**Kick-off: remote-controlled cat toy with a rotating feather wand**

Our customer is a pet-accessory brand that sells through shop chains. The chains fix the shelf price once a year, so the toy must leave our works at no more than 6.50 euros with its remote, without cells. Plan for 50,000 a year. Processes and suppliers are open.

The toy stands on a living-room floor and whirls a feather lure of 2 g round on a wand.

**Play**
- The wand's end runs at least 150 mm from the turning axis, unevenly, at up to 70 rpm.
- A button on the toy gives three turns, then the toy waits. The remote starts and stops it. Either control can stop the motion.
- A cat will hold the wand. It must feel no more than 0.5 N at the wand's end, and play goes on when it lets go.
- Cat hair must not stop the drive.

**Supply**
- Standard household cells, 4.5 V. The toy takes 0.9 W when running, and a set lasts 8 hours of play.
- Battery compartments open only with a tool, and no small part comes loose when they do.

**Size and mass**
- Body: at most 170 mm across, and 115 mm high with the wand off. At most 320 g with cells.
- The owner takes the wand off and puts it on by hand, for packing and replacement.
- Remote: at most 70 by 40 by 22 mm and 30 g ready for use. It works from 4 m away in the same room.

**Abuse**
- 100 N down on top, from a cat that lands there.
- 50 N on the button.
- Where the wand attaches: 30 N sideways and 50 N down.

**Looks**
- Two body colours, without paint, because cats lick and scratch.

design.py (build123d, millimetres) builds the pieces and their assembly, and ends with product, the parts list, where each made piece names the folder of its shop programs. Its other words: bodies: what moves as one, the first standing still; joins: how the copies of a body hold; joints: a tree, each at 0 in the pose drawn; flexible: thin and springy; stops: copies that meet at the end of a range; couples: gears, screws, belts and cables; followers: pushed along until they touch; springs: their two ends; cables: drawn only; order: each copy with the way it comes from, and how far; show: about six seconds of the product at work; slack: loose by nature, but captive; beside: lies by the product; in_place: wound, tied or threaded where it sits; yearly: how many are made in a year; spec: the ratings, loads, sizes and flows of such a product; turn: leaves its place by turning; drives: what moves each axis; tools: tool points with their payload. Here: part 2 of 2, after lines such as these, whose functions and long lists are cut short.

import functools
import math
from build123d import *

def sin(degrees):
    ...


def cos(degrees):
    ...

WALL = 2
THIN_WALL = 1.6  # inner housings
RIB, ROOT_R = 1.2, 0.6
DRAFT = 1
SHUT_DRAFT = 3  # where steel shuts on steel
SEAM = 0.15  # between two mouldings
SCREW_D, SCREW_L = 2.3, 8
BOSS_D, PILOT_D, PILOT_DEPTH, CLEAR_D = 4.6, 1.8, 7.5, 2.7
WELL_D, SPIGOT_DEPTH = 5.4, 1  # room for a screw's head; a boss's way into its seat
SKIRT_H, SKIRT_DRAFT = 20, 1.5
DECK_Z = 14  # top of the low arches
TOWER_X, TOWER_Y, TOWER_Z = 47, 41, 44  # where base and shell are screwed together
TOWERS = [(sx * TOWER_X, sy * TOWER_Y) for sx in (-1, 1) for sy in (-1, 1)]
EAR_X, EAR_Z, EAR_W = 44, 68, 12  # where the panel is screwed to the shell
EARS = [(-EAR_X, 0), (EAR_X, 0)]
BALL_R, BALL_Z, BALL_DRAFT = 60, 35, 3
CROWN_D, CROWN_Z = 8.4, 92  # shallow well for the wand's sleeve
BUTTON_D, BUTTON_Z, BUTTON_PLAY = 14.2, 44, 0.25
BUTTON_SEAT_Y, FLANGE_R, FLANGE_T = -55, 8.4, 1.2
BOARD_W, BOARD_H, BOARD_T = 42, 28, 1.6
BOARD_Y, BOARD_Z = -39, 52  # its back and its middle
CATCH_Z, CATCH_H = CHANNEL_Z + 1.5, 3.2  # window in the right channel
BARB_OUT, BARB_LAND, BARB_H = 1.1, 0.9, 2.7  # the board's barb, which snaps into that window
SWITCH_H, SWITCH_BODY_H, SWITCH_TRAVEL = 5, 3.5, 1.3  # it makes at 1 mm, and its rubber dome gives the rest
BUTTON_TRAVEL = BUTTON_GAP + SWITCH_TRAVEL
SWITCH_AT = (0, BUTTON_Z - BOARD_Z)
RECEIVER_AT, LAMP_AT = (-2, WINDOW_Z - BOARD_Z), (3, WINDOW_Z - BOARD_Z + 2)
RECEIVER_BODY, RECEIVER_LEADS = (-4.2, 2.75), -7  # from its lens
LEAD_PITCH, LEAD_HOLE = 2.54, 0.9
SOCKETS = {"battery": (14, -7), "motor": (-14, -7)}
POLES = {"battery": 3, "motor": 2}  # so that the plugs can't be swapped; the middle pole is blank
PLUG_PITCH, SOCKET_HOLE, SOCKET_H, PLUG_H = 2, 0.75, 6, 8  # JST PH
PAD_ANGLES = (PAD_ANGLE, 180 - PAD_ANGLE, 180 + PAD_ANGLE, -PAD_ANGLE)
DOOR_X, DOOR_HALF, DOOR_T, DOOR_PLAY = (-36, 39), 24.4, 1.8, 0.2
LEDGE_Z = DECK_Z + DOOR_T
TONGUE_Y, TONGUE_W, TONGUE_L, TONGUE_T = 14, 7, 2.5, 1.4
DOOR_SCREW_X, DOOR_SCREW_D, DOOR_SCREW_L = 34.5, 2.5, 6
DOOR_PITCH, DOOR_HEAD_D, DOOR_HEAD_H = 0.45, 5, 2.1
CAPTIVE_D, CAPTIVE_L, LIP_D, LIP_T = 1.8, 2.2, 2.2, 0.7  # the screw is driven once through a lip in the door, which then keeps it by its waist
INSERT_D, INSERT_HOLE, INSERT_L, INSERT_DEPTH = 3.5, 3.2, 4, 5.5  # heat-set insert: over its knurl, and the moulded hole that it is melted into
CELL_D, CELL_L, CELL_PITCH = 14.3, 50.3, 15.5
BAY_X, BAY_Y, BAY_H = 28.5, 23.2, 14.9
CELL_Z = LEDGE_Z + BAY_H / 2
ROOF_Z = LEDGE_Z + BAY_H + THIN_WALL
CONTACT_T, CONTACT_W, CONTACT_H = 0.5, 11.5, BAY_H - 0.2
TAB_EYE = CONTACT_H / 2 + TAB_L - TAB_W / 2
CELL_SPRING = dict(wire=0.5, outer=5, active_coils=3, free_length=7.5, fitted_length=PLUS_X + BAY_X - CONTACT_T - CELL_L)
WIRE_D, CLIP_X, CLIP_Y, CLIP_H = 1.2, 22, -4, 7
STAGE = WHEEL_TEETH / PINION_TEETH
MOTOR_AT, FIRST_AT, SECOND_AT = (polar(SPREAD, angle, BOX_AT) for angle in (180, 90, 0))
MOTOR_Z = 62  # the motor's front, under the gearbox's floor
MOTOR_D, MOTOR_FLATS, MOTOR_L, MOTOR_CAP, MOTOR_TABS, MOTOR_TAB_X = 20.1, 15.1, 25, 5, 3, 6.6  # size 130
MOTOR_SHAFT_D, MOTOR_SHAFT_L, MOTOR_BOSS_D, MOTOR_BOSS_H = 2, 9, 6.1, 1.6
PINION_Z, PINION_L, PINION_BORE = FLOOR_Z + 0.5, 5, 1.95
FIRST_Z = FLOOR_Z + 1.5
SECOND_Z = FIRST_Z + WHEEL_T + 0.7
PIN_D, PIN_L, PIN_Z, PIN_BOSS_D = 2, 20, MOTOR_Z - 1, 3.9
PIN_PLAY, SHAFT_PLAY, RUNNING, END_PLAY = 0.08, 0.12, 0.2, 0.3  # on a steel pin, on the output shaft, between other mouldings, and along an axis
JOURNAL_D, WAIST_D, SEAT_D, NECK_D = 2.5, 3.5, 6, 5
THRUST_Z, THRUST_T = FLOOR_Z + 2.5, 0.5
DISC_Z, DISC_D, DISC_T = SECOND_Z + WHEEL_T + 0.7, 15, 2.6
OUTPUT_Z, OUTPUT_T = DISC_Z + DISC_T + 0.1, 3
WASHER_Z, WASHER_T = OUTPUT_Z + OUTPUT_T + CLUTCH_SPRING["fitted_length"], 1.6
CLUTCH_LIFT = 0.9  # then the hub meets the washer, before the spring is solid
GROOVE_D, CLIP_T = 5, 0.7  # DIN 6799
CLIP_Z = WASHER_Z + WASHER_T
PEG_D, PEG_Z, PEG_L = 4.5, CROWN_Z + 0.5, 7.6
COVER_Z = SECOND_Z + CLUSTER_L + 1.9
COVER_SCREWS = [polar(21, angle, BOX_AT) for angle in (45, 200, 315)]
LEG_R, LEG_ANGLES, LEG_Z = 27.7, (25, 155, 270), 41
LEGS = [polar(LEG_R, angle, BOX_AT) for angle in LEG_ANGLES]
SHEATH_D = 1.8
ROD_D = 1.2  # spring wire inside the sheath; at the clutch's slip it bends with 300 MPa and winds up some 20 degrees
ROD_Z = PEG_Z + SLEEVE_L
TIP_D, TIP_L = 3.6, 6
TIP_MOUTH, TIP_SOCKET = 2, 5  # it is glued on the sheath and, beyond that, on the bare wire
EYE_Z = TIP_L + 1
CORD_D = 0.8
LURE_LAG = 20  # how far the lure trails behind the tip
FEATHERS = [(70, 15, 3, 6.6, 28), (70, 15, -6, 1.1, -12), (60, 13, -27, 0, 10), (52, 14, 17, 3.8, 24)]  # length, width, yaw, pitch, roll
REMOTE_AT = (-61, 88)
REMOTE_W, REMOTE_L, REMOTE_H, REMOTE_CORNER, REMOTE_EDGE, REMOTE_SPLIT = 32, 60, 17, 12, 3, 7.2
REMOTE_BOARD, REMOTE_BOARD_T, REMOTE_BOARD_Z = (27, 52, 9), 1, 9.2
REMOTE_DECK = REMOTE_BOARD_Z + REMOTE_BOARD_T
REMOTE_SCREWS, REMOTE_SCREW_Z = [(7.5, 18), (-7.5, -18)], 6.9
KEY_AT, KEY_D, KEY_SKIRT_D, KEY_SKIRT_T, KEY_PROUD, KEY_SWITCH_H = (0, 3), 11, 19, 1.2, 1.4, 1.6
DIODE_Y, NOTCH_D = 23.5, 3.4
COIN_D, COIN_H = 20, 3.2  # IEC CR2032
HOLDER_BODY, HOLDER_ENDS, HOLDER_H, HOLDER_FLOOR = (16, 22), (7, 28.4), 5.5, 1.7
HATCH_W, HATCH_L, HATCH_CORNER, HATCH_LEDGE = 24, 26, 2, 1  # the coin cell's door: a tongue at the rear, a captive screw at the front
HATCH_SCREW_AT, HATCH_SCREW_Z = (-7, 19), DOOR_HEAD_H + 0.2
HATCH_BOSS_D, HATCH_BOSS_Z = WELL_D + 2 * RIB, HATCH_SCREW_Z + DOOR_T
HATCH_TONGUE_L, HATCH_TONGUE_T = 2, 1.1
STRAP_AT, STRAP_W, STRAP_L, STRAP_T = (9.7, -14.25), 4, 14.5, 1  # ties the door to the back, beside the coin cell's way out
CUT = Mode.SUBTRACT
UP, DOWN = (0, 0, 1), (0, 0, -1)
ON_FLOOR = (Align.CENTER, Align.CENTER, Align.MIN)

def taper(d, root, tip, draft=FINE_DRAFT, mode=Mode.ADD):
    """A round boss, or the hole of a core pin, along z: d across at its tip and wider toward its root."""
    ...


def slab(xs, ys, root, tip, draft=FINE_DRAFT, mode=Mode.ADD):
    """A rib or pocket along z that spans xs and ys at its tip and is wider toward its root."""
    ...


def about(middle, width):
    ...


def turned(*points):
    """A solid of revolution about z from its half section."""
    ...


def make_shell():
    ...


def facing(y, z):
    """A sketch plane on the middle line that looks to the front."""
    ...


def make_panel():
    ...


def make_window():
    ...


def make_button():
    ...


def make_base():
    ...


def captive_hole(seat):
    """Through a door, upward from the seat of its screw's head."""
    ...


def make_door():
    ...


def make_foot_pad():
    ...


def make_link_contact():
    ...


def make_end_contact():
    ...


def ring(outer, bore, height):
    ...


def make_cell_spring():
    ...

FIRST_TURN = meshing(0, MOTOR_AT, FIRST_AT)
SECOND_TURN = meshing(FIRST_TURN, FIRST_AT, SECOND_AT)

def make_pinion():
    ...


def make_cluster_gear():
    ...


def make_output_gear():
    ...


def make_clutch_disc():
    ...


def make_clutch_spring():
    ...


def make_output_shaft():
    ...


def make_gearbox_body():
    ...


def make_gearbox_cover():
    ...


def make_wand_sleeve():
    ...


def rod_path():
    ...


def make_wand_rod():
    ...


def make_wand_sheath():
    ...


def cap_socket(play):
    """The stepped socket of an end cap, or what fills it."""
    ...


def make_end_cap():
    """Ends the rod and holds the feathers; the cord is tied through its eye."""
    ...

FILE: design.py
def feather(length, width):
    """A quill along x with a vane whose barbs sweep toward the tip."""
    step, edge = 0.07, []
    for k in range(2, 13):
        edge += [(length * k * step, 0.3 * width * sin(180 * k * step)), (length * (k + 1.5) * step, 0.5 * width * sin(180 * (k + 0.5) * step))]
    with BuildPart() as solid:
        with BuildSketch():
            Polygon((step * length, 0), *[(x, -y) for x, y in edge], (length, 0), *reversed(edge), align=None)
        extrude(amount=0.15, both=True)
        with BuildSketch():
            Polygon((0, -0.4), (0.85 * length, -0.15), (0.85 * length, 0.15), (0, 0.4), align=None)
        extrude(amount=0.35, both=True)
    return solid.part


def make_feathers():
    with BuildPart() as tuft:
        add(Rot(0, -90, 0) * cap_socket(0))  # the bound quills
        add(Solid.make_cylinder(SHEATH_D / 2, 3, Plane.YZ))
        for length, width, yaw, pitch, roll in FEATHERS:
            add(Pos(1, 0, 0) * Rot(0, 0, yaw) * Rot(0, -pitch, 0) * Rot(roll, 0, 0) * feather(length, width))
    return tuft.part


# Boards

def board_outline():
    """With a barb on its right edge, whose ramp spreads the panel's channels as the board goes in."""
    x, y = BOARD_W / 2, CATCH_Z + 0.2 - BOARD_Z
    with BuildSketch() as outline:
        RectangleRounded(BOARD_W, BOARD_H, 0.5)
        Polygon((x, y), (x + BARB_OUT, y), (x + BARB_OUT, y + BARB_LAND), (x, y + BARB_H), align=None)
        fillet([outline.vertices().sort_by_distance((x, at, 0))[0] for at in (y, y + BARB_H)], 0.5)
    return outline.sketch


def make_main_board():
    with BuildPart() as board:
        with BuildSketch():
            add(board_outline())
            for name, at in SOCKETS.items():
                with Locations(at), GridLocations(PLUG_PITCH, 0, POLES[name], 1):
                    Circle(SOCKET_HOLE / 2, mode=CUT)
            with Locations(RECEIVER_AT), Locations((RECEIVER_LEADS, 0)), GridLocations(0, LEAD_PITCH, 1, 3):
                Circle(LEAD_HOLE / 2, mode=CUT)
        extrude(amount=BOARD_T)
    return board.part


def make_remote_board():
    with BuildPart() as board:
        with BuildSketch():
            RectangleRounded(*REMOTE_BOARD)
            with Locations(*REMOTE_SCREWS):
                Circle(CLEAR_D / 2, mode=CUT)
            with Locations((0, DIODE_Y)), GridLocations(LEAD_PITCH, 0, 2, 1):
                Circle(LEAD_HOLE / 2, mode=CUT)
        extrude(amount=REMOTE_BOARD_T)
    return board.part


# The remote

def remote_half(end, inset=0):
    """The case from its split line to its back or its face at the height end."""
    way = 1 if end > REMOTE_SPLIT else -1
    with BuildPart() as half:
        with BuildSketch(Plane.XY.offset(REMOTE_SPLIT)):
            RectangleRounded(REMOTE_W - 2 * inset, REMOTE_L - 2 * inset, REMOTE_CORNER - inset)
        extrude(amount=end - way * inset - REMOTE_SPLIT, taper=SKIRT_DRAFT)
        fillet(half.faces().sort_by(Axis.Z)[-1 if way > 0 else 0].edges(), REMOTE_EDGE - inset)
    return half.part


def diode_notch():
    return Solid.make_cylinder(NOTCH_D / 2, 10, Plane((0, REMOTE_L / 2 - 5, REMOTE_SPLIT), z_dir=(0, 1, 0)))


def make_remote_face():
    ceiling = REMOTE_H - THIN_WALL
    with BuildPart() as face:
        add(remote_half(REMOTE_H))
        add(remote_half(REMOTE_H, THIN_WALL), mode=CUT)
        with Locations(*REMOTE_SCREWS):
            taper(BOSS_D, ceiling + 0.5, REMOTE_DECK)
            taper(PILOT_D - 0.1, REMOTE_DECK - 1, ceiling + 0.2, mode=CUT)
        with Locations(KEY_AT):  # a ring that squeezes the key's skirt on the board
            taper(KEY_SKIRT_D, ceiling + 0.5, REMOTE_DECK + KEY_SKIRT_T - 0.2)
            taper(KEY_SKIRT_D - 2 * RIB, REMOTE_DECK, ceiling, mode=CUT)
            taper(KEY_D + 0.5, REMOTE_H + 1, ceiling - 1, mode=CUT)
        add(diode_notch(), mode=CUT)
    return face.part


def hatch_shape(grow=0):
    """The coin cell's door without its tongue, or grown, its recess: a plate, and a tab with the screw's boss."""
    x, y = HATCH_SCREW_AT
    with BuildPart() as hatch:
        with BuildSketch():
            RectangleRounded(HATCH_W + 2 * grow, HATCH_L + 2 * grow, HATCH_CORNER + grow)
            with Locations((x, y / 2)):
                SlotCenterToCenter(y, HATCH_BOSS_D + 0.6 + 2 * grow, rotation=90)
        extrude(amount=THIN_WALL, taper=SHUT_DRAFT)
        with Locations(HATCH_SCREW_AT):
            taper(HATCH_BOSS_D + 2 * grow, 1, HATCH_BOSS_Z, SHUT_DRAFT)
    return hatch.part


def make_remote_door():
    y, z = -HATCH_L / 2, THIN_WALL + 0.1
    with BuildPart() as door:
        add(hatch_shape())
        with BuildSketch(Plane.YZ):
            Polygon((y + 1.8, THIN_WALL), (y + 1.6, z + HATCH_TONGUE_T), (y - HATCH_TONGUE_L, z + HATCH_TONGUE_T), (y - HATCH_TONGUE_L, z + 0.3),
                    (y - HATCH_TONGUE_L + 0.8, z), (y + 0.1, z), (y + 0.1, THIN_WALL), align=None)
        extrude(amount=TONGUE_W / 2, both=True)
        with Locations(HATCH_SCREW_AT):
            taper(WELL_D, -1, HATCH_SCREW_Z, DRAFT, CUT)
            captive_hole(HATCH_SCREW_Z)
    return door.part


def hatch_opening():
    """What is hollowed in the back for the coin cell and its door: the door's recess, the way to the cell, and the insert's hole."""
    with BuildPart() as opening:
        add(hatch_shape(DOOR_PLAY))
        slab(about(0, HATCH_W), about(0, HATCH_L - 2 * HATCH_LEDGE), THIN_WALL, THIN_WALL + RIB, SHUT_DRAFT)
        with Locations((*HATCH_SCREW_AT, HATCH_BOSS_Z)):
            Cylinder(INSERT_HOLE / 2, REMOTE_BOARD_Z - HATCH_BOSS_Z, align=ON_FLOOR)
    return opening.part


def make_remote_strap():
    """Lies on the door and on the floor of the back, and is glued to both."""
    with BuildPart() as strap:
        with BuildSketch():
            RectangleRounded(STRAP_W, STRAP_L, 0.5)
        extrude(amount=STRAP_T)
    return strap.part


def make_remote_back():
    lip = THIN_WALL + SEAM
    with BuildPart() as back:
        add(remote_half(0))
        with BuildSketch(Plane.XY.offset(REMOTE_SPLIT)):
            for inset, mode in ((lip, Mode.ADD), (lip + RIB, CUT)):
                RectangleRounded(REMOTE_W - 2 * inset, REMOTE_L - 2 * inset, REMOTE_CORNER - inset, mode=mode)
            with Locations((0, REMOTE_L / 2)):
                Rectangle(NOTCH_D + 1, 10, mode=CUT)
        extrude(amount=1.2)
        with BuildSketch(Plane.XY.offset(REMOTE_SPLIT)):
            RectangleRounded(REMOTE_W - 2 * (lip + RIB), REMOTE_L - 2 * (lip + RIB), REMOTE_CORNER - lip - RIB)
        extrude(amount=THIN_WALL - REMOTE_SPLIT, taper=SKIRT_DRAFT, mode=CUT)
        # Ledges for the door at both ends, with gaps for its tongue and its strap, and the boss of its insert
        with PolarLocations(0, 2):
            slab(about(0, HATCH_W - 1), (HATCH_L / 2 - HATCH_LEDGE - 0.5, HATCH_L / 2 + 3), 1, THIN_WALL + RIB, DRAFT)
        for x, width in ((0, TONGUE_W), (STRAP_AT[0], STRAP_W)):
            slab(about(x, width + 0.6), (-HATCH_L / 2 - 4, 0), HATCH_BOSS_Z, THIN_WALL, SHUT_DRAFT, CUT)
        with Locations(HATCH_SCREW_AT):
            taper(HATCH_BOSS_D + 2 * (DOOR_PLAY + RIB), 1, HATCH_BOSS_Z + RIB, DRAFT)
            taper(2 * INSERT_D - 0.4, HATCH_BOSS_Z, REMOTE_BOARD_Z - 0.2, DRAFT)
        add(hatch_opening(), mode=CUT)
        with Locations(*REMOTE_SCREWS):
            taper(WELL_D + 2 * RIB - 0.4, 1, REMOTE_BOARD_Z, DRAFT)
            taper(WELL_D - 0.4, -1, REMOTE_SCREW_Z, DRAFT, CUT)
            taper(CLEAR_D, REMOTE_BOARD_Z + 1, REMOTE_SCREW_Z - 1, mode=CUT)
        add(diode_notch(), mode=CUT)
    return back.part


def make_remote_key():
    r, skirt, top = KEY_D / 2, KEY_SKIRT_D / 2, REMOTE_H + KEY_PROUD - REMOTE_DECK
    stem = KEY_SWITCH_H + 0.5
    with BuildPart() as key:
        add(turned((skirt, 0), (skirt, KEY_SKIRT_T), (skirt - 1.7, KEY_SKIRT_T), (r, 3.6), (r - 0.1, top), (0, top), (0, stem), (1.5, stem), (1.7, top - 2.5),
                   (r - 1.9, top - 2.5), (r - 1.8, 3), (r - 0.2, 3), (skirt - 2.3, 0.9), (skirt - 2.2, 0)))
        fillet(key.edges().group_by(Axis.Z)[-1].filter_by(GeomType.CIRCLE), 1)
    return key.part


# Bought parts

def pan_screw(d, length, head_d, head_h, point):
    with BuildPart() as screw:
        add(turned((0, -length), (point[0] / 2, -length), (d / 2, point[1] - length), (d / 2, 0), (head_d / 2, 0), (head_d / 2, head_h), (0, head_h)))
        fillet(screw.edges().group_by(Axis.Z)[-1].filter_by(GeomType.CIRCLE), 0.45 * head_h)
        with PolarLocations(0, 2, angular_range=180):
            slab(about(0, 0.5 * head_d), about(0, 0.5), head_h + 1, 0.4 * head_h, 0, CUT)
    return screw.part


def make_tapping_screw():
    return pan_screw(SCREW_D, SCREW_L, 4.4, 1.9, (0.5, 1.8))


def make_door_screw():
    with BuildPart() as screw:
        add(pan_screw(DOOR_SCREW_D, DOOR_SCREW_L, DOOR_HEAD_D, DOOR_HEAD_H, (1.9, 0.3)))
        with Locations((0, 0, -CAPTIVE_L)):
            add(ring(DOOR_HEAD_D, CAPTIVE_D, CAPTIVE_L), mode=CUT)
    return screw.part


def make_door_insert():
    """Its body only: the knurl, which stands 0.15 proud and is sunk in the plastic, is left out"""
    with BuildPart() as insert:
        with BuildSketch():
            Circle(INSERT_HOLE / 2)
            Circle(DOOR_SCREW_D / 2, mode=CUT)
        extrude(amount=-INSERT_L)
    return insert.part


def make_cell():
    r, shoulder = CELL_D / 2, CELL_L - 1.2
    return turned((0, 0), (r - 0.4, 0), (r, 0.5), (r, shoulder - 0.5), (r - 0.4, shoulder), (2.55, shoulder), (2.55, CELL_L), (0, CELL_L))


def make_motor():
    with BuildPart() as motor:
        for inset, top, length in ((0, 0, MOTOR_L - MOTOR_CAP), (1, MOTOR_CAP - MOTOR_L, MOTOR_CAP)):  # can and end cap
            with BuildSketch(Plane.XY.offset(top)):
                Circle((MOTOR_D - inset) / 2)
                Rectangle(MOTOR_D, MOTOR_FLATS - inset, mode=Mode.INTERSECT)
            extrude(amount=-length)
        fillet(motor.faces().sort_by(Axis.Z)[-1].edges(), 0.9)
        Cylinder(MOTOR_BOSS_D / 2, MOTOR_BOSS_H, align=ON_FLOOR)
        Cylinder(MOTOR_SHAFT_D / 2 + 0.02, 2 * MOTOR_BOSS_H + 2, mode=CUT)
        with Locations((0, 0, -MOTOR_L)):
            Cylinder(MOTOR_BOSS_D / 2, MOTOR_TABS)
            with GridLocations(2 * MOTOR_TAB_X, 0, 2, 1):
                Box(0.4, 2, 2 * MOTOR_TABS)
    return motor.part


def make_motor_shaft():
    r, foot = MOTOR_SHAFT_D / 2, -MOTOR_BOSS_H - 0.9
    return turned((0, foot), (r, foot), (r, MOTOR_SHAFT_L - 0.2), (r - 0.2, MOTOR_SHAFT_L), (0, MOTOR_SHAFT_L))


def make_gear_pin():
    with BuildPart() as pin:
        Cylinder(PIN_D / 2, PIN_L, align=ON_FLOOR)
        chamfer(pin.edges().filter_by(GeomType.CIRCLE), 0.2)
    return pin.part


def make_thrust_washer():
    return ring(6, 2.7, THRUST_T)


def make_clutch_washer():
    return ring(12, 6.4, WASHER_T)


def make_clutch_clip():
    with BuildPart() as clip:
        add(ring(11, GROOVE_D, CLIP_T))
        slab(about(0, 4.1), (0, -6), -1, 1, 0, CUT)
    return clip.part


def make_switch_body():
    with BuildPart() as body:
        Box(6, 6, SWITCH_BODY_H, align=ON_FLOOR)
        with GridLocations(6.4, 4, 2, 2):
            Box(1, 0.7, 0.3, align=ON_FLOOR)
        with Locations((0, 0, SWITCH_BODY_H - 0.8 - SWITCH_TRAVEL)):
            Cylinder(1.85, 2, align=ON_FLOOR, mode=CUT)
    return body.part


def make_switch_plunger():
    foot = SWITCH_BODY_H - 0.8
    return turned((0, foot), (1.75, foot), (1.75, SWITCH_H - 0.15), (1.6, SWITCH_H), (0, SWITCH_H))


def socket(poles):
    span = (poles - 1) * PLUG_PITCH
    with BuildPart() as solid:
        slab(about(0, span + 3.9), (-1.7, 2.8), 0, SOCKET_H, 0)
        slab(about(0, span + 2.9), (-1.2, 2.3), SOCKET_H, 1.5, 0, CUT)
        slab(about(0, span - 0.8), (-2, 0), SOCKET_H, 2, 0, CUT)  # keyway
        with GridLocations(PLUG_PITCH, 0, poles, 1):
            slab(about(0, 0.5), about(0, 0.5), 0, -3.4, 0)
    return solid.part


def plug(poles):
    span = (poles - 1) * PLUG_PITCH
    with BuildPart() as solid:
        slab(about(0, span + 2.96), (-1.2, 2.3), 1.5, PLUG_H, 0)
        slab(about(0, span + 3.8), (-1.7, 2.8), PLUG_H - 1, PLUG_H, 0)
        slab(about(0, span - 1), (-1.7, 0), 2.5, PLUG_H, 0)  # key
    return solid.part


def make_battery_socket():
    return socket(POLES["battery"])


def make_battery_plug():
    return plug(POLES["battery"])


def make_motor_socket():
    return socket(POLES["motor"])


def make_motor_plug():
    return plug(POLES["motor"])


def make_infrared_receiver():
    """Lies on its back on the main board; its leads are bent down through the board."""
    thick, lens, lead_z = 2.8, 2, 1.1
    with BuildPart() as receiver:
        slab(RECEIVER_BODY, about(0, 5), 0, thick, 0)
        with Locations((0, 0, thick)):
            Sphere(lens)
        with GridLocations(0, LEAD_PITCH, 1, 3):
            slab((RECEIVER_LEADS, RECEIVER_BODY[0] + 0.5), about(0, 0.5), lead_z - 0.3, lead_z, 0)
            slab(about(RECEIVER_LEADS, 0.3), about(0, 0.5), lead_z, -BOARD_T - 1, 0)
    return receiver.part


def make_infrared_diode():
    """Lies under the remote's board and looks along y; its leads are bent up through the board."""
    reach, rise = 1.6, REMOTE_DECK + 0.6 - REMOTE_SPLIT
    with BuildPart() as diode:
        with Locations(Plane((0, reach, 0), z_dir=(0, 1, 0)).location):
            Cylinder(1.9, 1, align=ON_FLOOR)
            Cylinder(1.5, 5.1, align=ON_FLOOR)
        fillet(diode.edges().group_by(Axis.Y)[-1], 1.4)
        with GridLocations(LEAD_PITCH, 0, 2, 1):
            slab(about(0, 0.5), (0, reach + 0.5), -0.25, 0.25, 0)
            slab(about(0, 0.5), about(0, 0.5), -0.25, rise, 0)
    return diode.part


def make_coin_cell():
    return turned((0, 0), (COIN_D / 2 - 0.3, 0), (COIN_D / 2, 0.3), (COIN_D / 2, COIN_H - 0.5), (8.8, COIN_H - 0.3), (8.8, COIN_H), (0, COIN_H))


def make_coin_clip():
    """Hangs under the board from z = 0, and the cell snaps into it from below; its contacts are left out"""
    with BuildPart() as clip:
        for width, length in (HOLDER_BODY, HOLDER_ENDS):
            slab(about(0, width), about(0, length), 0, -HOLDER_H, 0)
        slab(about(0, 2.6), about(0, HOLDER_ENDS[1] + 3), 0, -0.2, 0)  # solder tabs
        with Locations((0, 0, -HOLDER_H)):
            Cylinder((COIN_D + 2 * RUNNING) / 2, HOLDER_H - HOLDER_FLOOR, align=ON_FLOOR, mode=CUT)
        with PolarLocations(0, 2):  # catches
            slab(about(0, 3), (COIN_D / 2 - 0.5, COIN_D / 2 + 0.5), -HOLDER_FLOOR - COIN_H, -HOLDER_H, 0)
    return clip.part


# Places
FLIP = Rot(180, 0, 0)
BOARD = facing(BOARD_Y, BOARD_Z).location
SWITCH = BOARD * Pos(*SWITCH_AT, BOARD_T)
BATTERY_SOCKET, MOTOR_SOCKET = (BOARD * Pos(*at) * Rot(0, 180, 0) for at in SOCKETS.values())
REMOTE = Pos(*REMOTE_AT)
ROD_HEADING = rod_path() % 1
TIP = Plane(Vector(0, 0, ROD_Z) + rod_path() @ 1 - ROD_HEADING * TIP_SOCKET, x_dir=ROD_HEADING.cross(Vector(1, 0, 0)), z_dir=ROD_HEADING).location
TIP_EYE = (TIP * Pos(0, 0, EYE_Z)).position
LURE_EYE = Vector(TIP_EYE.X + LURE_LAG, TIP_EYE.Y, TIP_D / 2)
CORD_WAY = (LURE_EYE - TIP_EYE).normalized()
LURE = Pos(LURE_EYE + Vector(EYE_Z, 0, 0))


def bay_end(side, y):
    """A place on the end wall of the bay at +x (1) or -x (-1), its z toward the cells."""
    return Plane((side * BAY_X, y, CELL_Z), x_dir=(0, -side, 0), z_dir=(-side, 0, 0)).location


CELL_ROWS = [(1, -CELL_PITCH), (-1, 0), (1, CELL_PITCH)]  # the way that each plus pole points, and where the cell lies

if __name__ == "__main__":
    screw, cluster, cap, pad = make_tapping_screw(), make_cluster_gear(), make_end_cap(), make_foot_pad()
    link, end_plate, cell, cell_spring = make_link_contact(), make_end_contact(), make_cell(), make_cell_spring()
    pin, door_screw, insert = make_gear_pin(), make_door_screw(), make_door_insert()
    assembly = Compound(children=[
        make_base(),  # Base-1
        make_shell(),  # Shell-1
        make_panel(),  # Panel-1
        make_window(),  # Window-1
        make_button(),  # Button-1
        make_door(),  # Battery door-1
        Pos(DOOR_SCREW_X, 0, DECK_Z) * FLIP * door_screw,  # Door screw-1
        Pos(DOOR_SCREW_X, 0, LEDGE_Z) * FLIP * insert,  # Door insert-1
        *[Rot(0, 0, angle) * pad for angle in PAD_ANGLES],  # Foot pad
        *[bay_end(side, -side * CELL_PITCH / 2) * link for side in (1, -1)],  # Link contact
        *[bay_end(side, side * CELL_PITCH) * end_plate for side in (1, -1)],  # End contact
        *[bay_end(-way, y) * Pos(0, 0, CONTACT_T) * cell_spring for way, y in CELL_ROWS],  # Cell spring
        *[bay_end(-way, y) * Pos(0, 0, CONTACT_T + CELL_SPRING["fitted_length"]) * cell for way, y in CELL_ROWS],  # AA cell
        make_gearbox_body(),  # Gearbox body-1
        make_gearbox_cover(),  # Gearbox cover-1
        Pos(*MOTOR_AT, MOTOR_Z) * make_motor(),  # Motor-1
        Pos(*MOTOR_AT, MOTOR_Z) * make_motor_shaft(),  # Motor shaft-1
        Pos(*MOTOR_AT, PINION_Z) * make_pinion(),  # Pinion-1
        *[Pos(*at, PIN_Z) * pin for at in (FIRST_AT, SECOND_AT)],  # Gear pin
        Pos(*FIRST_AT, FIRST_Z) * Rot(0, 0, FIRST_TURN) * cluster,  # Cluster gear-1
        Pos(*SECOND_AT, SECOND_Z) * Rot(0, 0, SECOND_TURN) * cluster,  # Cluster gear-2
        Pos(0, 0, THRUST_Z) * make_thrust_washer(),  # Thrust washer-1
        make_output_shaft(),  # Output shaft-1
        Pos(0, 0, OUTPUT_Z) * make_output_gear(),  # Output gear-1
        Pos(0, 0, DISC_Z) * make_clutch_disc(),  # Clutch disc-1
        Pos(0, 0, OUTPUT_Z + OUTPUT_T) * make_clutch_spring(),  # Clutch spring-1
        Pos(0, 0, WASHER_Z) * make_clutch_washer(),  # Clutch washer-1
        Pos(0, 0, CLIP_Z) * make_clutch_clip(),  # Clutch clip-1
        Pos(0, 0, PEG_Z) * make_wand_sleeve(),  # Wand sleeve-1
        Pos(0, 0, ROD_Z) * make_wand_rod(),  # Wand rod-1
        Pos(0, 0, ROD_Z) * make_wand_sheath(),  # Wand sheath-1
        TIP * cap,  # Wand tip-1
        LURE * Rot(0, -90, 0) * cap,  # Lure ferrule-1
        LURE * make_feathers(),  # Feathers-1
        BOARD * make_main_board(),  # Main board-1
        BOARD * Pos(*RECEIVER_AT, BOARD_T) * make_infrared_receiver(),  # Infrared receiver-1
        SWITCH * make_switch_body(),  # Switch body-1
        SWITCH * make_switch_plunger(),  # Switch plunger-1
        BATTERY_SOCKET * make_battery_socket(),  # Battery socket-1
        BATTERY_SOCKET * make_battery_plug(),  # Battery plug-1
        MOTOR_SOCKET * make_motor_socket(),  # Motor socket-1
        MOTOR_SOCKET * make_motor_plug(),  # Motor plug-1
        *[Pos(*at, TOWER_Z - WALL) * FLIP * screw for at in TOWERS],  # Shell screw
        *[Pos(*at, EAR_Z - WALL) * FLIP * screw for at in EARS],  # Panel screw
        *[Pos(*at, LEG_Z + WALL) * screw for at in LEGS],  # Leg screw
        *[Pos(*at, COVER_Z + THIN_WALL) * screw for at in COVER_SCREWS],  # Cover screw
        REMOTE * make_remote_back(),  # Remote back-1
        REMOTE * make_remote_face(),  # Remote face-1
        REMOTE * Pos(*KEY_AT, REMOTE_DECK) * make_remote_key(),  # Remote key-1
        REMOTE * Pos(0, 0, REMOTE_BOARD_Z) * make_remote_board(),  # Remote board-1
        REMOTE * Pos(0, DIODE_Y, REMOTE_SPLIT) * make_infrared_diode(),  # Infrared diode-1
        REMOTE * Pos(0, 0, REMOTE_BOARD_Z) * make_coin_clip(),  # Coin cell clip-1
        REMOTE * Pos(0, 0, REMOTE_BOARD_Z - HOLDER_FLOOR - COIN_H) * make_coin_cell(),  # Coin cell-1
        *[REMOTE * Pos(*at, REMOTE_SCREW_Z) * FLIP * screw for at in REMOTE_SCREWS],  # Remote screw
        REMOTE * make_remote_door(),  # Remote door-1
        REMOTE * Pos(*STRAP_AT, THIN_WALL) * make_remote_strap(),  # Remote strap-1
        REMOTE * Pos(*HATCH_SCREW_AT, HATCH_SCREW_Z) * FLIP * door_screw,  # Door screw-2
        REMOTE * Pos(*HATCH_SCREW_AT, HATCH_BOSS_Z) * FLIP * insert,  # Door insert-2
    ])


def made(folder, material, finish):
    return {"folder": folder, "material": material, "finish": finish}


def copies(name, count):
    return [f"{name}-{k + 1}" for k in range(count)]


def put(names, way=None, travel=20):
    names = [names] if isinstance(names, str) else names
    return {"put": names, "from": way, "travel": travel} if way else {"put": names}


def hinge(name, at):
    return {"name": name, "type": "hinge", "on": "frame", "moves": name, "at": at, "axis": UP}


def wire(colour, *points):
    return {"d": WIRE_D, "finish": f"{colour} plastic", "through": [["frame", at, way] for at, way in points]}


def plug_pole(socket, side):
    """Where a lead enters its plug, at the left (-1) or the right (1)."""
    x, z = SOCKETS[socket]
    return (x + side * (POLES[socket] - 1) * PLUG_PITCH / 2, BOARD_Y + PLUG_H, BOARD_Z + z), FRONT


def service_loop(side, lane):
    """From a wire clip round the room beside the battery box: slack to lift the hood 100 mm and pull the plugs."""
    x, z, out = side * (39 + 2.5 * lane), LEAD_Z + 2 * lane, (side, 0, 0)
    return [((side * CLIP_X, CLIP_Y, z), FRONT), ((side * 29, -11, z + 1), out), ((x, -2, 28 + 2 * lane), REAR), ((x, 9, 28), REAR), ((x, 19, 39), UP),
            ((x, 8, 50), FRONT), ((x - side * 3, -10, 50 + 2 * lane), FRONT), ((side * 24, -21, 48 + 3 * lane), (-side, 0, 0))]


FRONT, REAR, LEFT, RIGHT = (0, -1, 0), (0, 1, 0), (-1, 0, 0), (1, 0, 0)
WHITE, MINT, GREY = "#e9eef0 plastic", "#a6c6c4 plastic", "#6f7a7d plastic"
SCREW = {"bought": f"TAPPING {SCREW_D}x{SCREW_L}"}
MOTOR = "small brushed DC motor 130, 6 V, 12500 rpm, with knurled shaft end and 100 nF suppression capacitor"
TACT_SWITCH = "long-travel tactile switch 6 x 6 x 5 with rubber dome, surface mount, 1.6 N"
BUTTON_AT = (0, BUTTON_SEAT_Y, BUTTON_Z)
TAB_X, TAB_Z, LEAD_Z = BAY_X - CONTACT_T, CELL_Z + TAB_EYE, ROOF_Z + 3
TERMINAL_Y, TERMINAL_Z = MOTOR_AT[1] - 1, MOTOR_Z - MOTOR_L - MOTOR_TABS + 1
DOOR_SWING, HATCH_SWING = 30, 15

product = {
    "name": "Remote-controlled cat toy with a rotating feather wand",
    "yearly": 50000,
    "pieces": {
        "Base": made("base", "ABS", GREY),
        "Shell": made("shell", "ABS", WHITE),
        "Panel": made("panel", "ABS", MINT),
        "Window": made("window", "PC", "#3c393d plastic"),  # dyed to pass red and infrared
        "Button": made("button", "ABS", "#e2e2ea plastic"),
        "Battery door": made("door", "ABS", GREY),
        "Foot pad": made("foot_pad", "rubber", "dark grey rubber"),
        "Link contact": made("link_contact", "steel DC01", "nickel"),
        "End contact": made("end_contact", "steel DC01", "nickel"),
        "Cell spring": made("cell_spring", "spring steel", "nickel"),
        "Gearbox body": made("gearbox_body", "ABS", WHITE),
        "Gearbox cover": made("gearbox_cover", "ABS", WHITE),
        "Pinion": made("pinion", "PA6", "ivory plastic"),
        "Cluster gear": made("cluster_gear", "acetal (POM)", "white plastic"),
        "Output gear": made("output_gear", "PA6", "ivory plastic"),
        "Clutch disc": made("clutch_disc", "acetal (POM)", "white plastic"),
        "Clutch spring": made("clutch_spring", "spring steel", "steel"),
        "Output shaft": made("output_shaft", "acetal (POM)", "white plastic"),
        "Wand sleeve": made("wand_sleeve", "PA6", "#ccd7dc plastic"),
        "Wand rod": made("wand_rod", "spring steel", "steel"),
        "Wand tip": made("end_cap", "PA6", "#35312e plastic"),
        "Lure ferrule": made("end_cap", "PA6", WHITE),
        "Main board": made("main_board", "FR4", "green"),
        "Remote back": made("remote_back", "ABS", WHITE),
        "Remote face": made("remote_face", "ABS", WHITE),
        "Remote door": made("remote_door", "ABS", WHITE),
        "Remote strap": made("remote_strap", "rubber", "dark grey rubber"),
        "Remote key": made("remote_key", "silicone", "#a6c6c4 rubber"),
        "Remote board": made("remote_board", "FR4", "green"),
        "Motor": {"bought": MOTOR, "material": "steel", "finish": "zinc steel", "grams": 16.6},
        "Motor shaft": {"bought": MOTOR, "material": "steel", "finish": "steel", "grams": 0.27},
        "AA cell": {"bought": "CELL AA", "grams": 23},
        "Gear pin": {"bought": f"ISO2338 {PIN_D}x{PIN_L}"},
        "Thrust washer": {"bought": "NYLON M2.5"},
        "Clutch washer": {"bought": f"ISO7089 M{SEAT_D}"},
        "Clutch clip": {"bought": f"DIN6799 {GROOVE_D}"},
        "Door screw": {"bought": f"captive pan head screw M{DOOR_SCREW_D} x {DOOR_SCREW_L}, cross recess, waisted shank", "material": "steel", "finish": "zinc steel",
                       "threads": [{"male": True, "d": DOOR_SCREW_D, "pitch": DOOR_PITCH, "from": (0, 0, -CAPTIVE_L), "to": (0, 0, -DOOR_SCREW_L)}]},
        "Door insert": {"bought": f"brass heat-set insert M{DOOR_SCREW_D} x {INSERT_L}, {INSERT_D} over the knurl, for a {INSERT_HOLE} hole", "material": "brass", "finish": "brass",
                        "threads": [{"male": False, "d": DOOR_SCREW_D, "pitch": DOOR_PITCH, "from": (0, 0, 0), "to": (0, 0, -INSERT_L)}]},
        "Wand sheath": {"bought": f"white PVC heat-shrink sleeving {2 * ROD_D}, cut to length and shrunk on to {ROD_D} x {SHEATH_D}", "material": "pvc", "finish": "#f0f2ee plastic", "flexible": True},
        "Shell screw": SCREW, "Panel screw": SCREW, "Leg screw": SCREW, "Cover screw": SCREW, "Remote screw": SCREW,
        "Switch body": {"bought": TACT_SWITCH, "material": "pa6", "finish": "black plastic", "grams": 0.25},
        "Switch plunger": {"bought": TACT_SWITCH, "material": "pom", "finish": "grey plastic", "grams": 0.06},
        "Battery socket": {"bought": "JST B3B-PH-K board socket, 3 poles, 2 A", "material": "pa6", "finish": "ivory plastic", "grams": 0.15},
        "Battery plug": {"bought": "JST PHR-3 crimp plug, 3 poles, 2 A", "material": "pa6", "finish": "white plastic", "grams": 0.15},
        "Motor socket": {"bought": "JST B2B-PH-K board socket, 2 poles, 2 A", "material": "pa6", "finish": "ivory plastic", "grams": 0.1},
        "Motor plug": {"bought": "JST PHR-2 crimp plug, 2 poles, 2 A", "material": "pa6", "finish": "white plastic", "grams": 0.1},
        "Feathers": {"bought": "bound tuft of four feathers, 70 mm", "material": "feather", "finish": "#e0d9e4 fabric", "grams": 0.6},
        "Infrared receiver": {"bought": "infrared receiver TSOP38238, 38 kHz, 2.5 to 5.5 V, leads bent", "material": "epoxy", "finish": "black plastic", "grams": 0.25},
        "Infrared diode": {"bought": "infrared emitting diode 3 mm, 940 nm, leads bent", "material": "epoxy", "finish": "clear", "grams": 0.15},
        "Coin cell": {"bought": "lithium coin cell CR2032, 3 V, 0.22 Ah", "material": "steel", "finish": "steel", "grams": 3},
        "Coin cell clip": {"bought": "surface-mount snap-in holder for CR2032 coin cells, top entry", "material": "pa6", "finish": "black plastic", "grams": 1.1},
    },
    "bodies": {
        "frame": ["Base-1"],
        "wand": ["Output shaft-1", "Clutch disc-1", "Clutch spring-1", "Clutch washer-1", "Clutch clip-1", "Wand sleeve-1", "Wand rod-1", "Wand sheath-1", "Wand tip-1"],
        "clutch": ["Output gear-1"],
        "second gear": ["Cluster gear-2"],
        "first gear": ["Cluster gear-1"],
        "rotor": ["Motor shaft-1", "Pinion-1"],
        "lure": ["Lure ferrule-1", "Feathers-1"],
        "button": ["Button-1"],
        "switch": ["Switch plunger-1"],
    },
    "joins": [
        ["Window-1", "Panel-1", "glue"],
        *[[pad, "Base-1", "glue"] for pad in copies("Foot pad", 4)],  # self-adhesive
        *[[plate, "Base-1", "press"] for plate in copies("Link contact", 2) + copies("End contact", 2)],
        ["Cell spring-1", "End contact-2", "solder"], ["Cell spring-2", "Link contact-1", "solder"], ["Cell spring-3", "Link contact-2", "solder"],
        ["Door insert-1", "Base-1", "press"], ["Door insert-2", "Remote back-1", "press"],  # melted into holes 0.3 under the knurl
        ["Door screw-1", "Battery door-1", "snap"], ["Door screw-2", "Remote door-1", "snap"],  # the lip closes behind the thread
        ["Motor-1", "Gearbox body-1", "press"], ["Motor-1", "Gearbox body-1", "snap"],
        ["Main board-1", "Panel-1", "snap"],
        ["Pinion-1", "Motor shaft-1", "press"],  # on a knurl that is drawn plain
        ["Wand sleeve-1", "Output shaft-1", "snap"],  # pushed on and pulled off by hand; two flats drive it
        ["Wand sleeve-1", "Wand rod-1", "overmould"], ["Wand tip-1", "Wand rod-1", "glue"], ["Wand tip-1", "Wand sheath-1", "glue"],
        ["Feathers-1", "Lure ferrule-1", "glue"],
        *[[part, "Main board-1", "solder"] for part in ("Switch body-1", "Infrared receiver-1", "Battery socket-1", "Motor socket-1")],
        ["Battery plug-1", "Battery socket-1", "press"], ["Motor plug-1", "Motor socket-1", "press"],  # the friction lock as sold
        ["Remote strap-1", "Remote back-1", "glue"], ["Remote strap-1", "Remote door-1", "glue"],
        ["Infrared diode-1", "Remote board-1", "solder"], ["Coin cell clip-1", "Remote board-1", "solder"], ["Coin cell-1", "Coin cell clip-1", "snap"],
    ],

    "joints": [
        hinge("wand", (0, 0, OUTPUT_Z)),
        {"name": "clutch", "type": "slide", "on": "wand", "moves": "clutch", "at": (0, 0, OUTPUT_Z), "axis": UP, "range": [0, CLUTCH_LIFT]},
        hinge("second gear", (*SECOND_AT, SECOND_Z)),
        hinge("first gear", (*FIRST_AT, FIRST_Z)),
        hinge("rotor", (*MOTOR_AT, MOTOR_Z)),
        # The lure trails and swings on its cord
        {"name": "lure", "type": "ball", "on": "wand", "moves": "lure", "at": LURE_EYE, "axis": UP, "slack": True},
        {"name": "button", "type": "slide", "on": "frame", "moves": "button", "at": BUTTON_AT, "axis": REAR, "range": [0, BUTTON_TRAVEL]},
        {"name": "switch", "type": "slide", "on": "frame", "moves": "switch", "at": SWITCH.position, "axis": REAR, "range": [0, SWITCH_TRAVEL]},
    ],
    "stops": [{"joint": "clutch", "at": 0, "between": ["Output gear-1", "Clutch disc-1"]},
              {"joint": "clutch", "at": CLUTCH_LIFT, "between": ["Output gear-1", "Clutch washer-1"]},
              {"joint": "button", "at": BUTTON_TRAVEL, "between": ["Button-1", "Main board-1"]}],
    "springs": [{"copy": "Clutch spring-1", "from": ["clutch", (0, 0, OUTPUT_Z + OUTPUT_T)], "to": ["wand", (0, 0, WASHER_Z)]}],
    "couples": [
        {"follows": "second gear", "drive": "wand", "ratio": -STAGE, "between": ["Cluster gear-2", "Output gear-1"]},
        {"follows": "first gear", "drive": "second gear", "ratio": -STAGE, "between": ["Cluster gear-1", "Cluster gear-2"]},
        {"follows": "rotor", "drive": "first gear", "ratio": -STAGE, "between": ["Pinion-1", "Cluster gear-1"]},
    ],
    "followers": [{"joint": "switch", "between": ["Switch plunger-1", "Button-1"], "toward": -1}],
    # At 4.5 V the motor stalls at 2.7 mN m, or 0.18 N m after 91 to 1; the clutch caps the peak, and pulsing holds the speed to about 70 rpm.
    "drives": [{"joint": "wand", "by": ["Motor-1", "Motor shaft-1"], "rated": 0.02, "peak": 0.05, "speed": 420, "brake": False}],
    "tools": [{"on": "Wand tip-1", "at": TIP_EYE, "payload_kg": 0.002}],
    # Supply: three AA cells, 4.5 V, 0.2 A running and 0.8 A stalled; red and black leads from the end contacts to socket J1,
    #   then a 0.35 A resettable fuse and a transistor against reversed cells. It feeds bridge and controller,
    #   and the controller feeds receiver and lamp while the toy is on.
    # Motor: a bridge of four transistors (4 A), socket J2, blue and white leads. All four leads are 26 AWG (2 A); none crosses the joint.
    #   The controller reads the bridge's current across a shunt, and stops a motor that takes over 0.3 A for a second (a jam); a held wand slips the clutch.
    # Button, infrared receiver and red lamp sit on the main board, at the controller; button and remote each stop the motor.
    # Remote: one CR2032, 3 V, 20 mA while it sends. There is no brake, encoder or fan.
    # Both controllers are programmed through their test pads; their firmware is left out
    "cables": [
        wire("red", ((TAB_X, CELL_PITCH, TAB_Z), LEFT), ((CLIP_X, CELL_PITCH - 7, LEAD_Z), FRONT), *service_loop(1, 0), plug_pole("battery", 1)),
        wire("black", ((-TAB_X, -CELL_PITCH, TAB_Z), RIGHT), ((-8, -8, LEAD_Z - 1), RIGHT), ((6, -4, LEAD_Z), (1, 1, 0)), ((16, 2, LEAD_Z + 2), RIGHT),
             *service_loop(1, 1), plug_pole("battery", -1)),
        wire("blue", ((MOTOR_AT[0] - MOTOR_TAB_X, TERMINAL_Y, TERMINAL_Z), FRONT), *service_loop(-1, 0), plug_pole("motor", -1)),
        wire("white", ((MOTOR_AT[0] + MOTOR_TAB_X, TERMINAL_Y, TERMINAL_Z), FRONT), ((-9, -1.5, LEAD_Z), LEFT), ((-16, 1, LEAD_Z + 2), LEFT),
             *service_loop(-1, 1), plug_pole("motor", 1)),
        {"d": CORD_D, "finish": "white fabric", "through": [["wand", TIP_EYE, CORD_WAY], ["lure", LURE_EYE, CORD_WAY]]},
    ],
    # The leads are soldered to tabs and motor before the drive goes on, gears and clutch are greased before the cover,
    #   the remote's strap is glued to its door before that closes, and the cord is tied last; none of these is a step here
    "order": [
        put("Base-1"),
        *[{"group": f"contact {k + 1}", "steps": [put(plate), put(f"Cell spring-{k + 1}", way, 5)]}
          for k, (plate, way) in enumerate((("End contact-2", RIGHT), ("Link contact-1", LEFT), ("Link contact-2", RIGHT)))],
        *[put(name, DOWN, 40) for name in ("@contact 1", "@contact 2", "@contact 3", "End contact-1")],
        put("Door insert-1", DOWN, 25),
        {"group": "clutch", "steps": [
            put("Output shaft-1"),
            *[put(name, UP, 30) for name in ("Clutch disc-1", "Output gear-1", "Clutch spring-1", "Clutch washer-1")],
            put("Clutch clip-1", REAR, 12)]},
        {"group": "drive", "steps": [
            put("Gearbox body-1"),
            put(["Motor-1", "Motor shaft-1"], DOWN, 35),
            put("Pinion-1", UP), put(copies("Gear pin", 2), UP), put("Thrust washer-1", UP), put("Cluster gear-1", UP), put("Cluster gear-2", UP),
            put("@clutch", UP), put("Gearbox cover-1", UP, 30), put(copies("Cover screw", 3), UP)]},
        put("@drive", UP, 30),
        put(copies("Leg screw", 3), UP, 60),
        {"group": "board", "steps": [put("Main board-1"), put(["Switch body-1", "Switch plunger-1"], FRONT), put("Infrared receiver-1", FRONT), put(["Battery socket-1", "Motor socket-1"], REAR)]},
        {"group": "hood", "steps": [
            put("Panel-1"),
            {"put": ["Window-1"], "path": [[0, 12, 0], [0, 0, -45]]},
            {"put": ["Button-1"], "path": [[0, 12, 0], [0, 0, -30]]},
            put("@board", DOWN, 45),
            put("Shell-1", UP, 95),
            put(copies("Panel screw", 2), DOWN, 75),
            {"put": ["Battery plug-1", "Motor plug-1"], "path": [[0, 8, 0], [0, 0, -50]]}]},
        put("@hood", UP, 100),
        put(copies("Shell screw", 4), DOWN, 55),
        put(copies("Foot pad", 4), DOWN, 5),
        put(copies("AA cell", 3), DOWN, 35),
        {"put": ["Battery door-1"], "turn": {"at": (DOOR_X[0] - DOOR_PLAY, 0, DECK_Z), "axis": REAR, "angle": DOOR_SWING},
         "path": [[6 * cos(DOOR_SWING), 0, -6 * sin(DOOR_SWING)], [0, 0, -20]]},
        put("Door screw-1", DOWN, 25),
        {"group": "arm", "steps": [
            put("Wand rod-1"), put("Wand sleeve-1", DOWN, 12), {"put": ["Wand sheath-1"], "in_place": "threaded"}, put("Wand tip-1", ROD_HEADING, 10)]},
        put("@arm", UP, 15),
        {"group": "bait", "steps": [put("Lure ferrule-1"), put("Feathers-1", RIGHT, 10)]},
        put("@bait", REAR, 40),
        {"group": "sender", "steps": [put("Remote board-1"), put(["Infrared diode-1", "Coin cell clip-1"], DOWN, 10)]},
        {"group": "back", "steps": [put("Remote back-1"), put("Remote strap-1", UP, 12), put("Door insert-2", DOWN, 12)]},
        {"group": "remote", "steps": [
            put("Remote face-1"), put("Remote key-1", DOWN), put("@sender", DOWN), put("@back", DOWN), put(copies("Remote screw", 2), DOWN),
            put("Coin cell-1", DOWN, 12),
            {"put": ["Remote door-1"], "turn": {"at": (REMOTE_AT[0], REMOTE_AT[1] - HATCH_L / 2 - DOOR_PLAY, 0), "axis": LEFT, "angle": HATCH_SWING},
             "path": [[0, 4 * cos(HATCH_SWING), -4 * sin(HATCH_SWING)], [0, 0, -15]]},
            put("Door screw-2", DOWN, 12)]},
        put("@remote", UP),
    ],
    "show": [
        {"move": {"button": BUTTON_TRAVEL}, "seconds": 0.3},
        {"move": {"button": 0}, "light": True, "seconds": 0.3},
        {"move": {"wand": 1080}, "seconds": 3, "steady": True},
        {"move": {"wand": 1230}, "seconds": 0.9},
        {"move": {"wand": 1170}, "seconds": 0.5},
        {"move": {"wand": 1440}, "seconds": 1.3},
    ],
    "beside": ["Remote back-1", "Remote face-1", "Remote key-1", "Remote board-1", "Infrared diode-1", "Coin cell clip-1", "Coin cell-1", *copies("Remote screw", 2),
               "Remote door-1", "Remote strap-1", "Door screw-2", "Door insert-2"],
    "spec": {"grams": 285, "volts": 4.5, "watts": 0.9, "run_hours": 8, "loads": [
        {"on": "Output shaft-1", "newtons": 30, "way": RIGHT, "at": (0, 0, PEG_Z + PEG_L)},  # a knock on the peg
        {"on": "Output shaft-1", "newtons": 50, "way": DOWN, "at": (0, 0, PEG_Z + PEG_L)},  # pushing the wand on
        {"on": "Panel-1", "newtons": 100, "way": DOWN, "at": (0, -CROWN_D, BALL_Z + BALL_R)},  # a cat that lands on the crown
        {"on": "Button-1", "newtons": 50, "way": REAR, "at": BUTTON_AT}]},
}
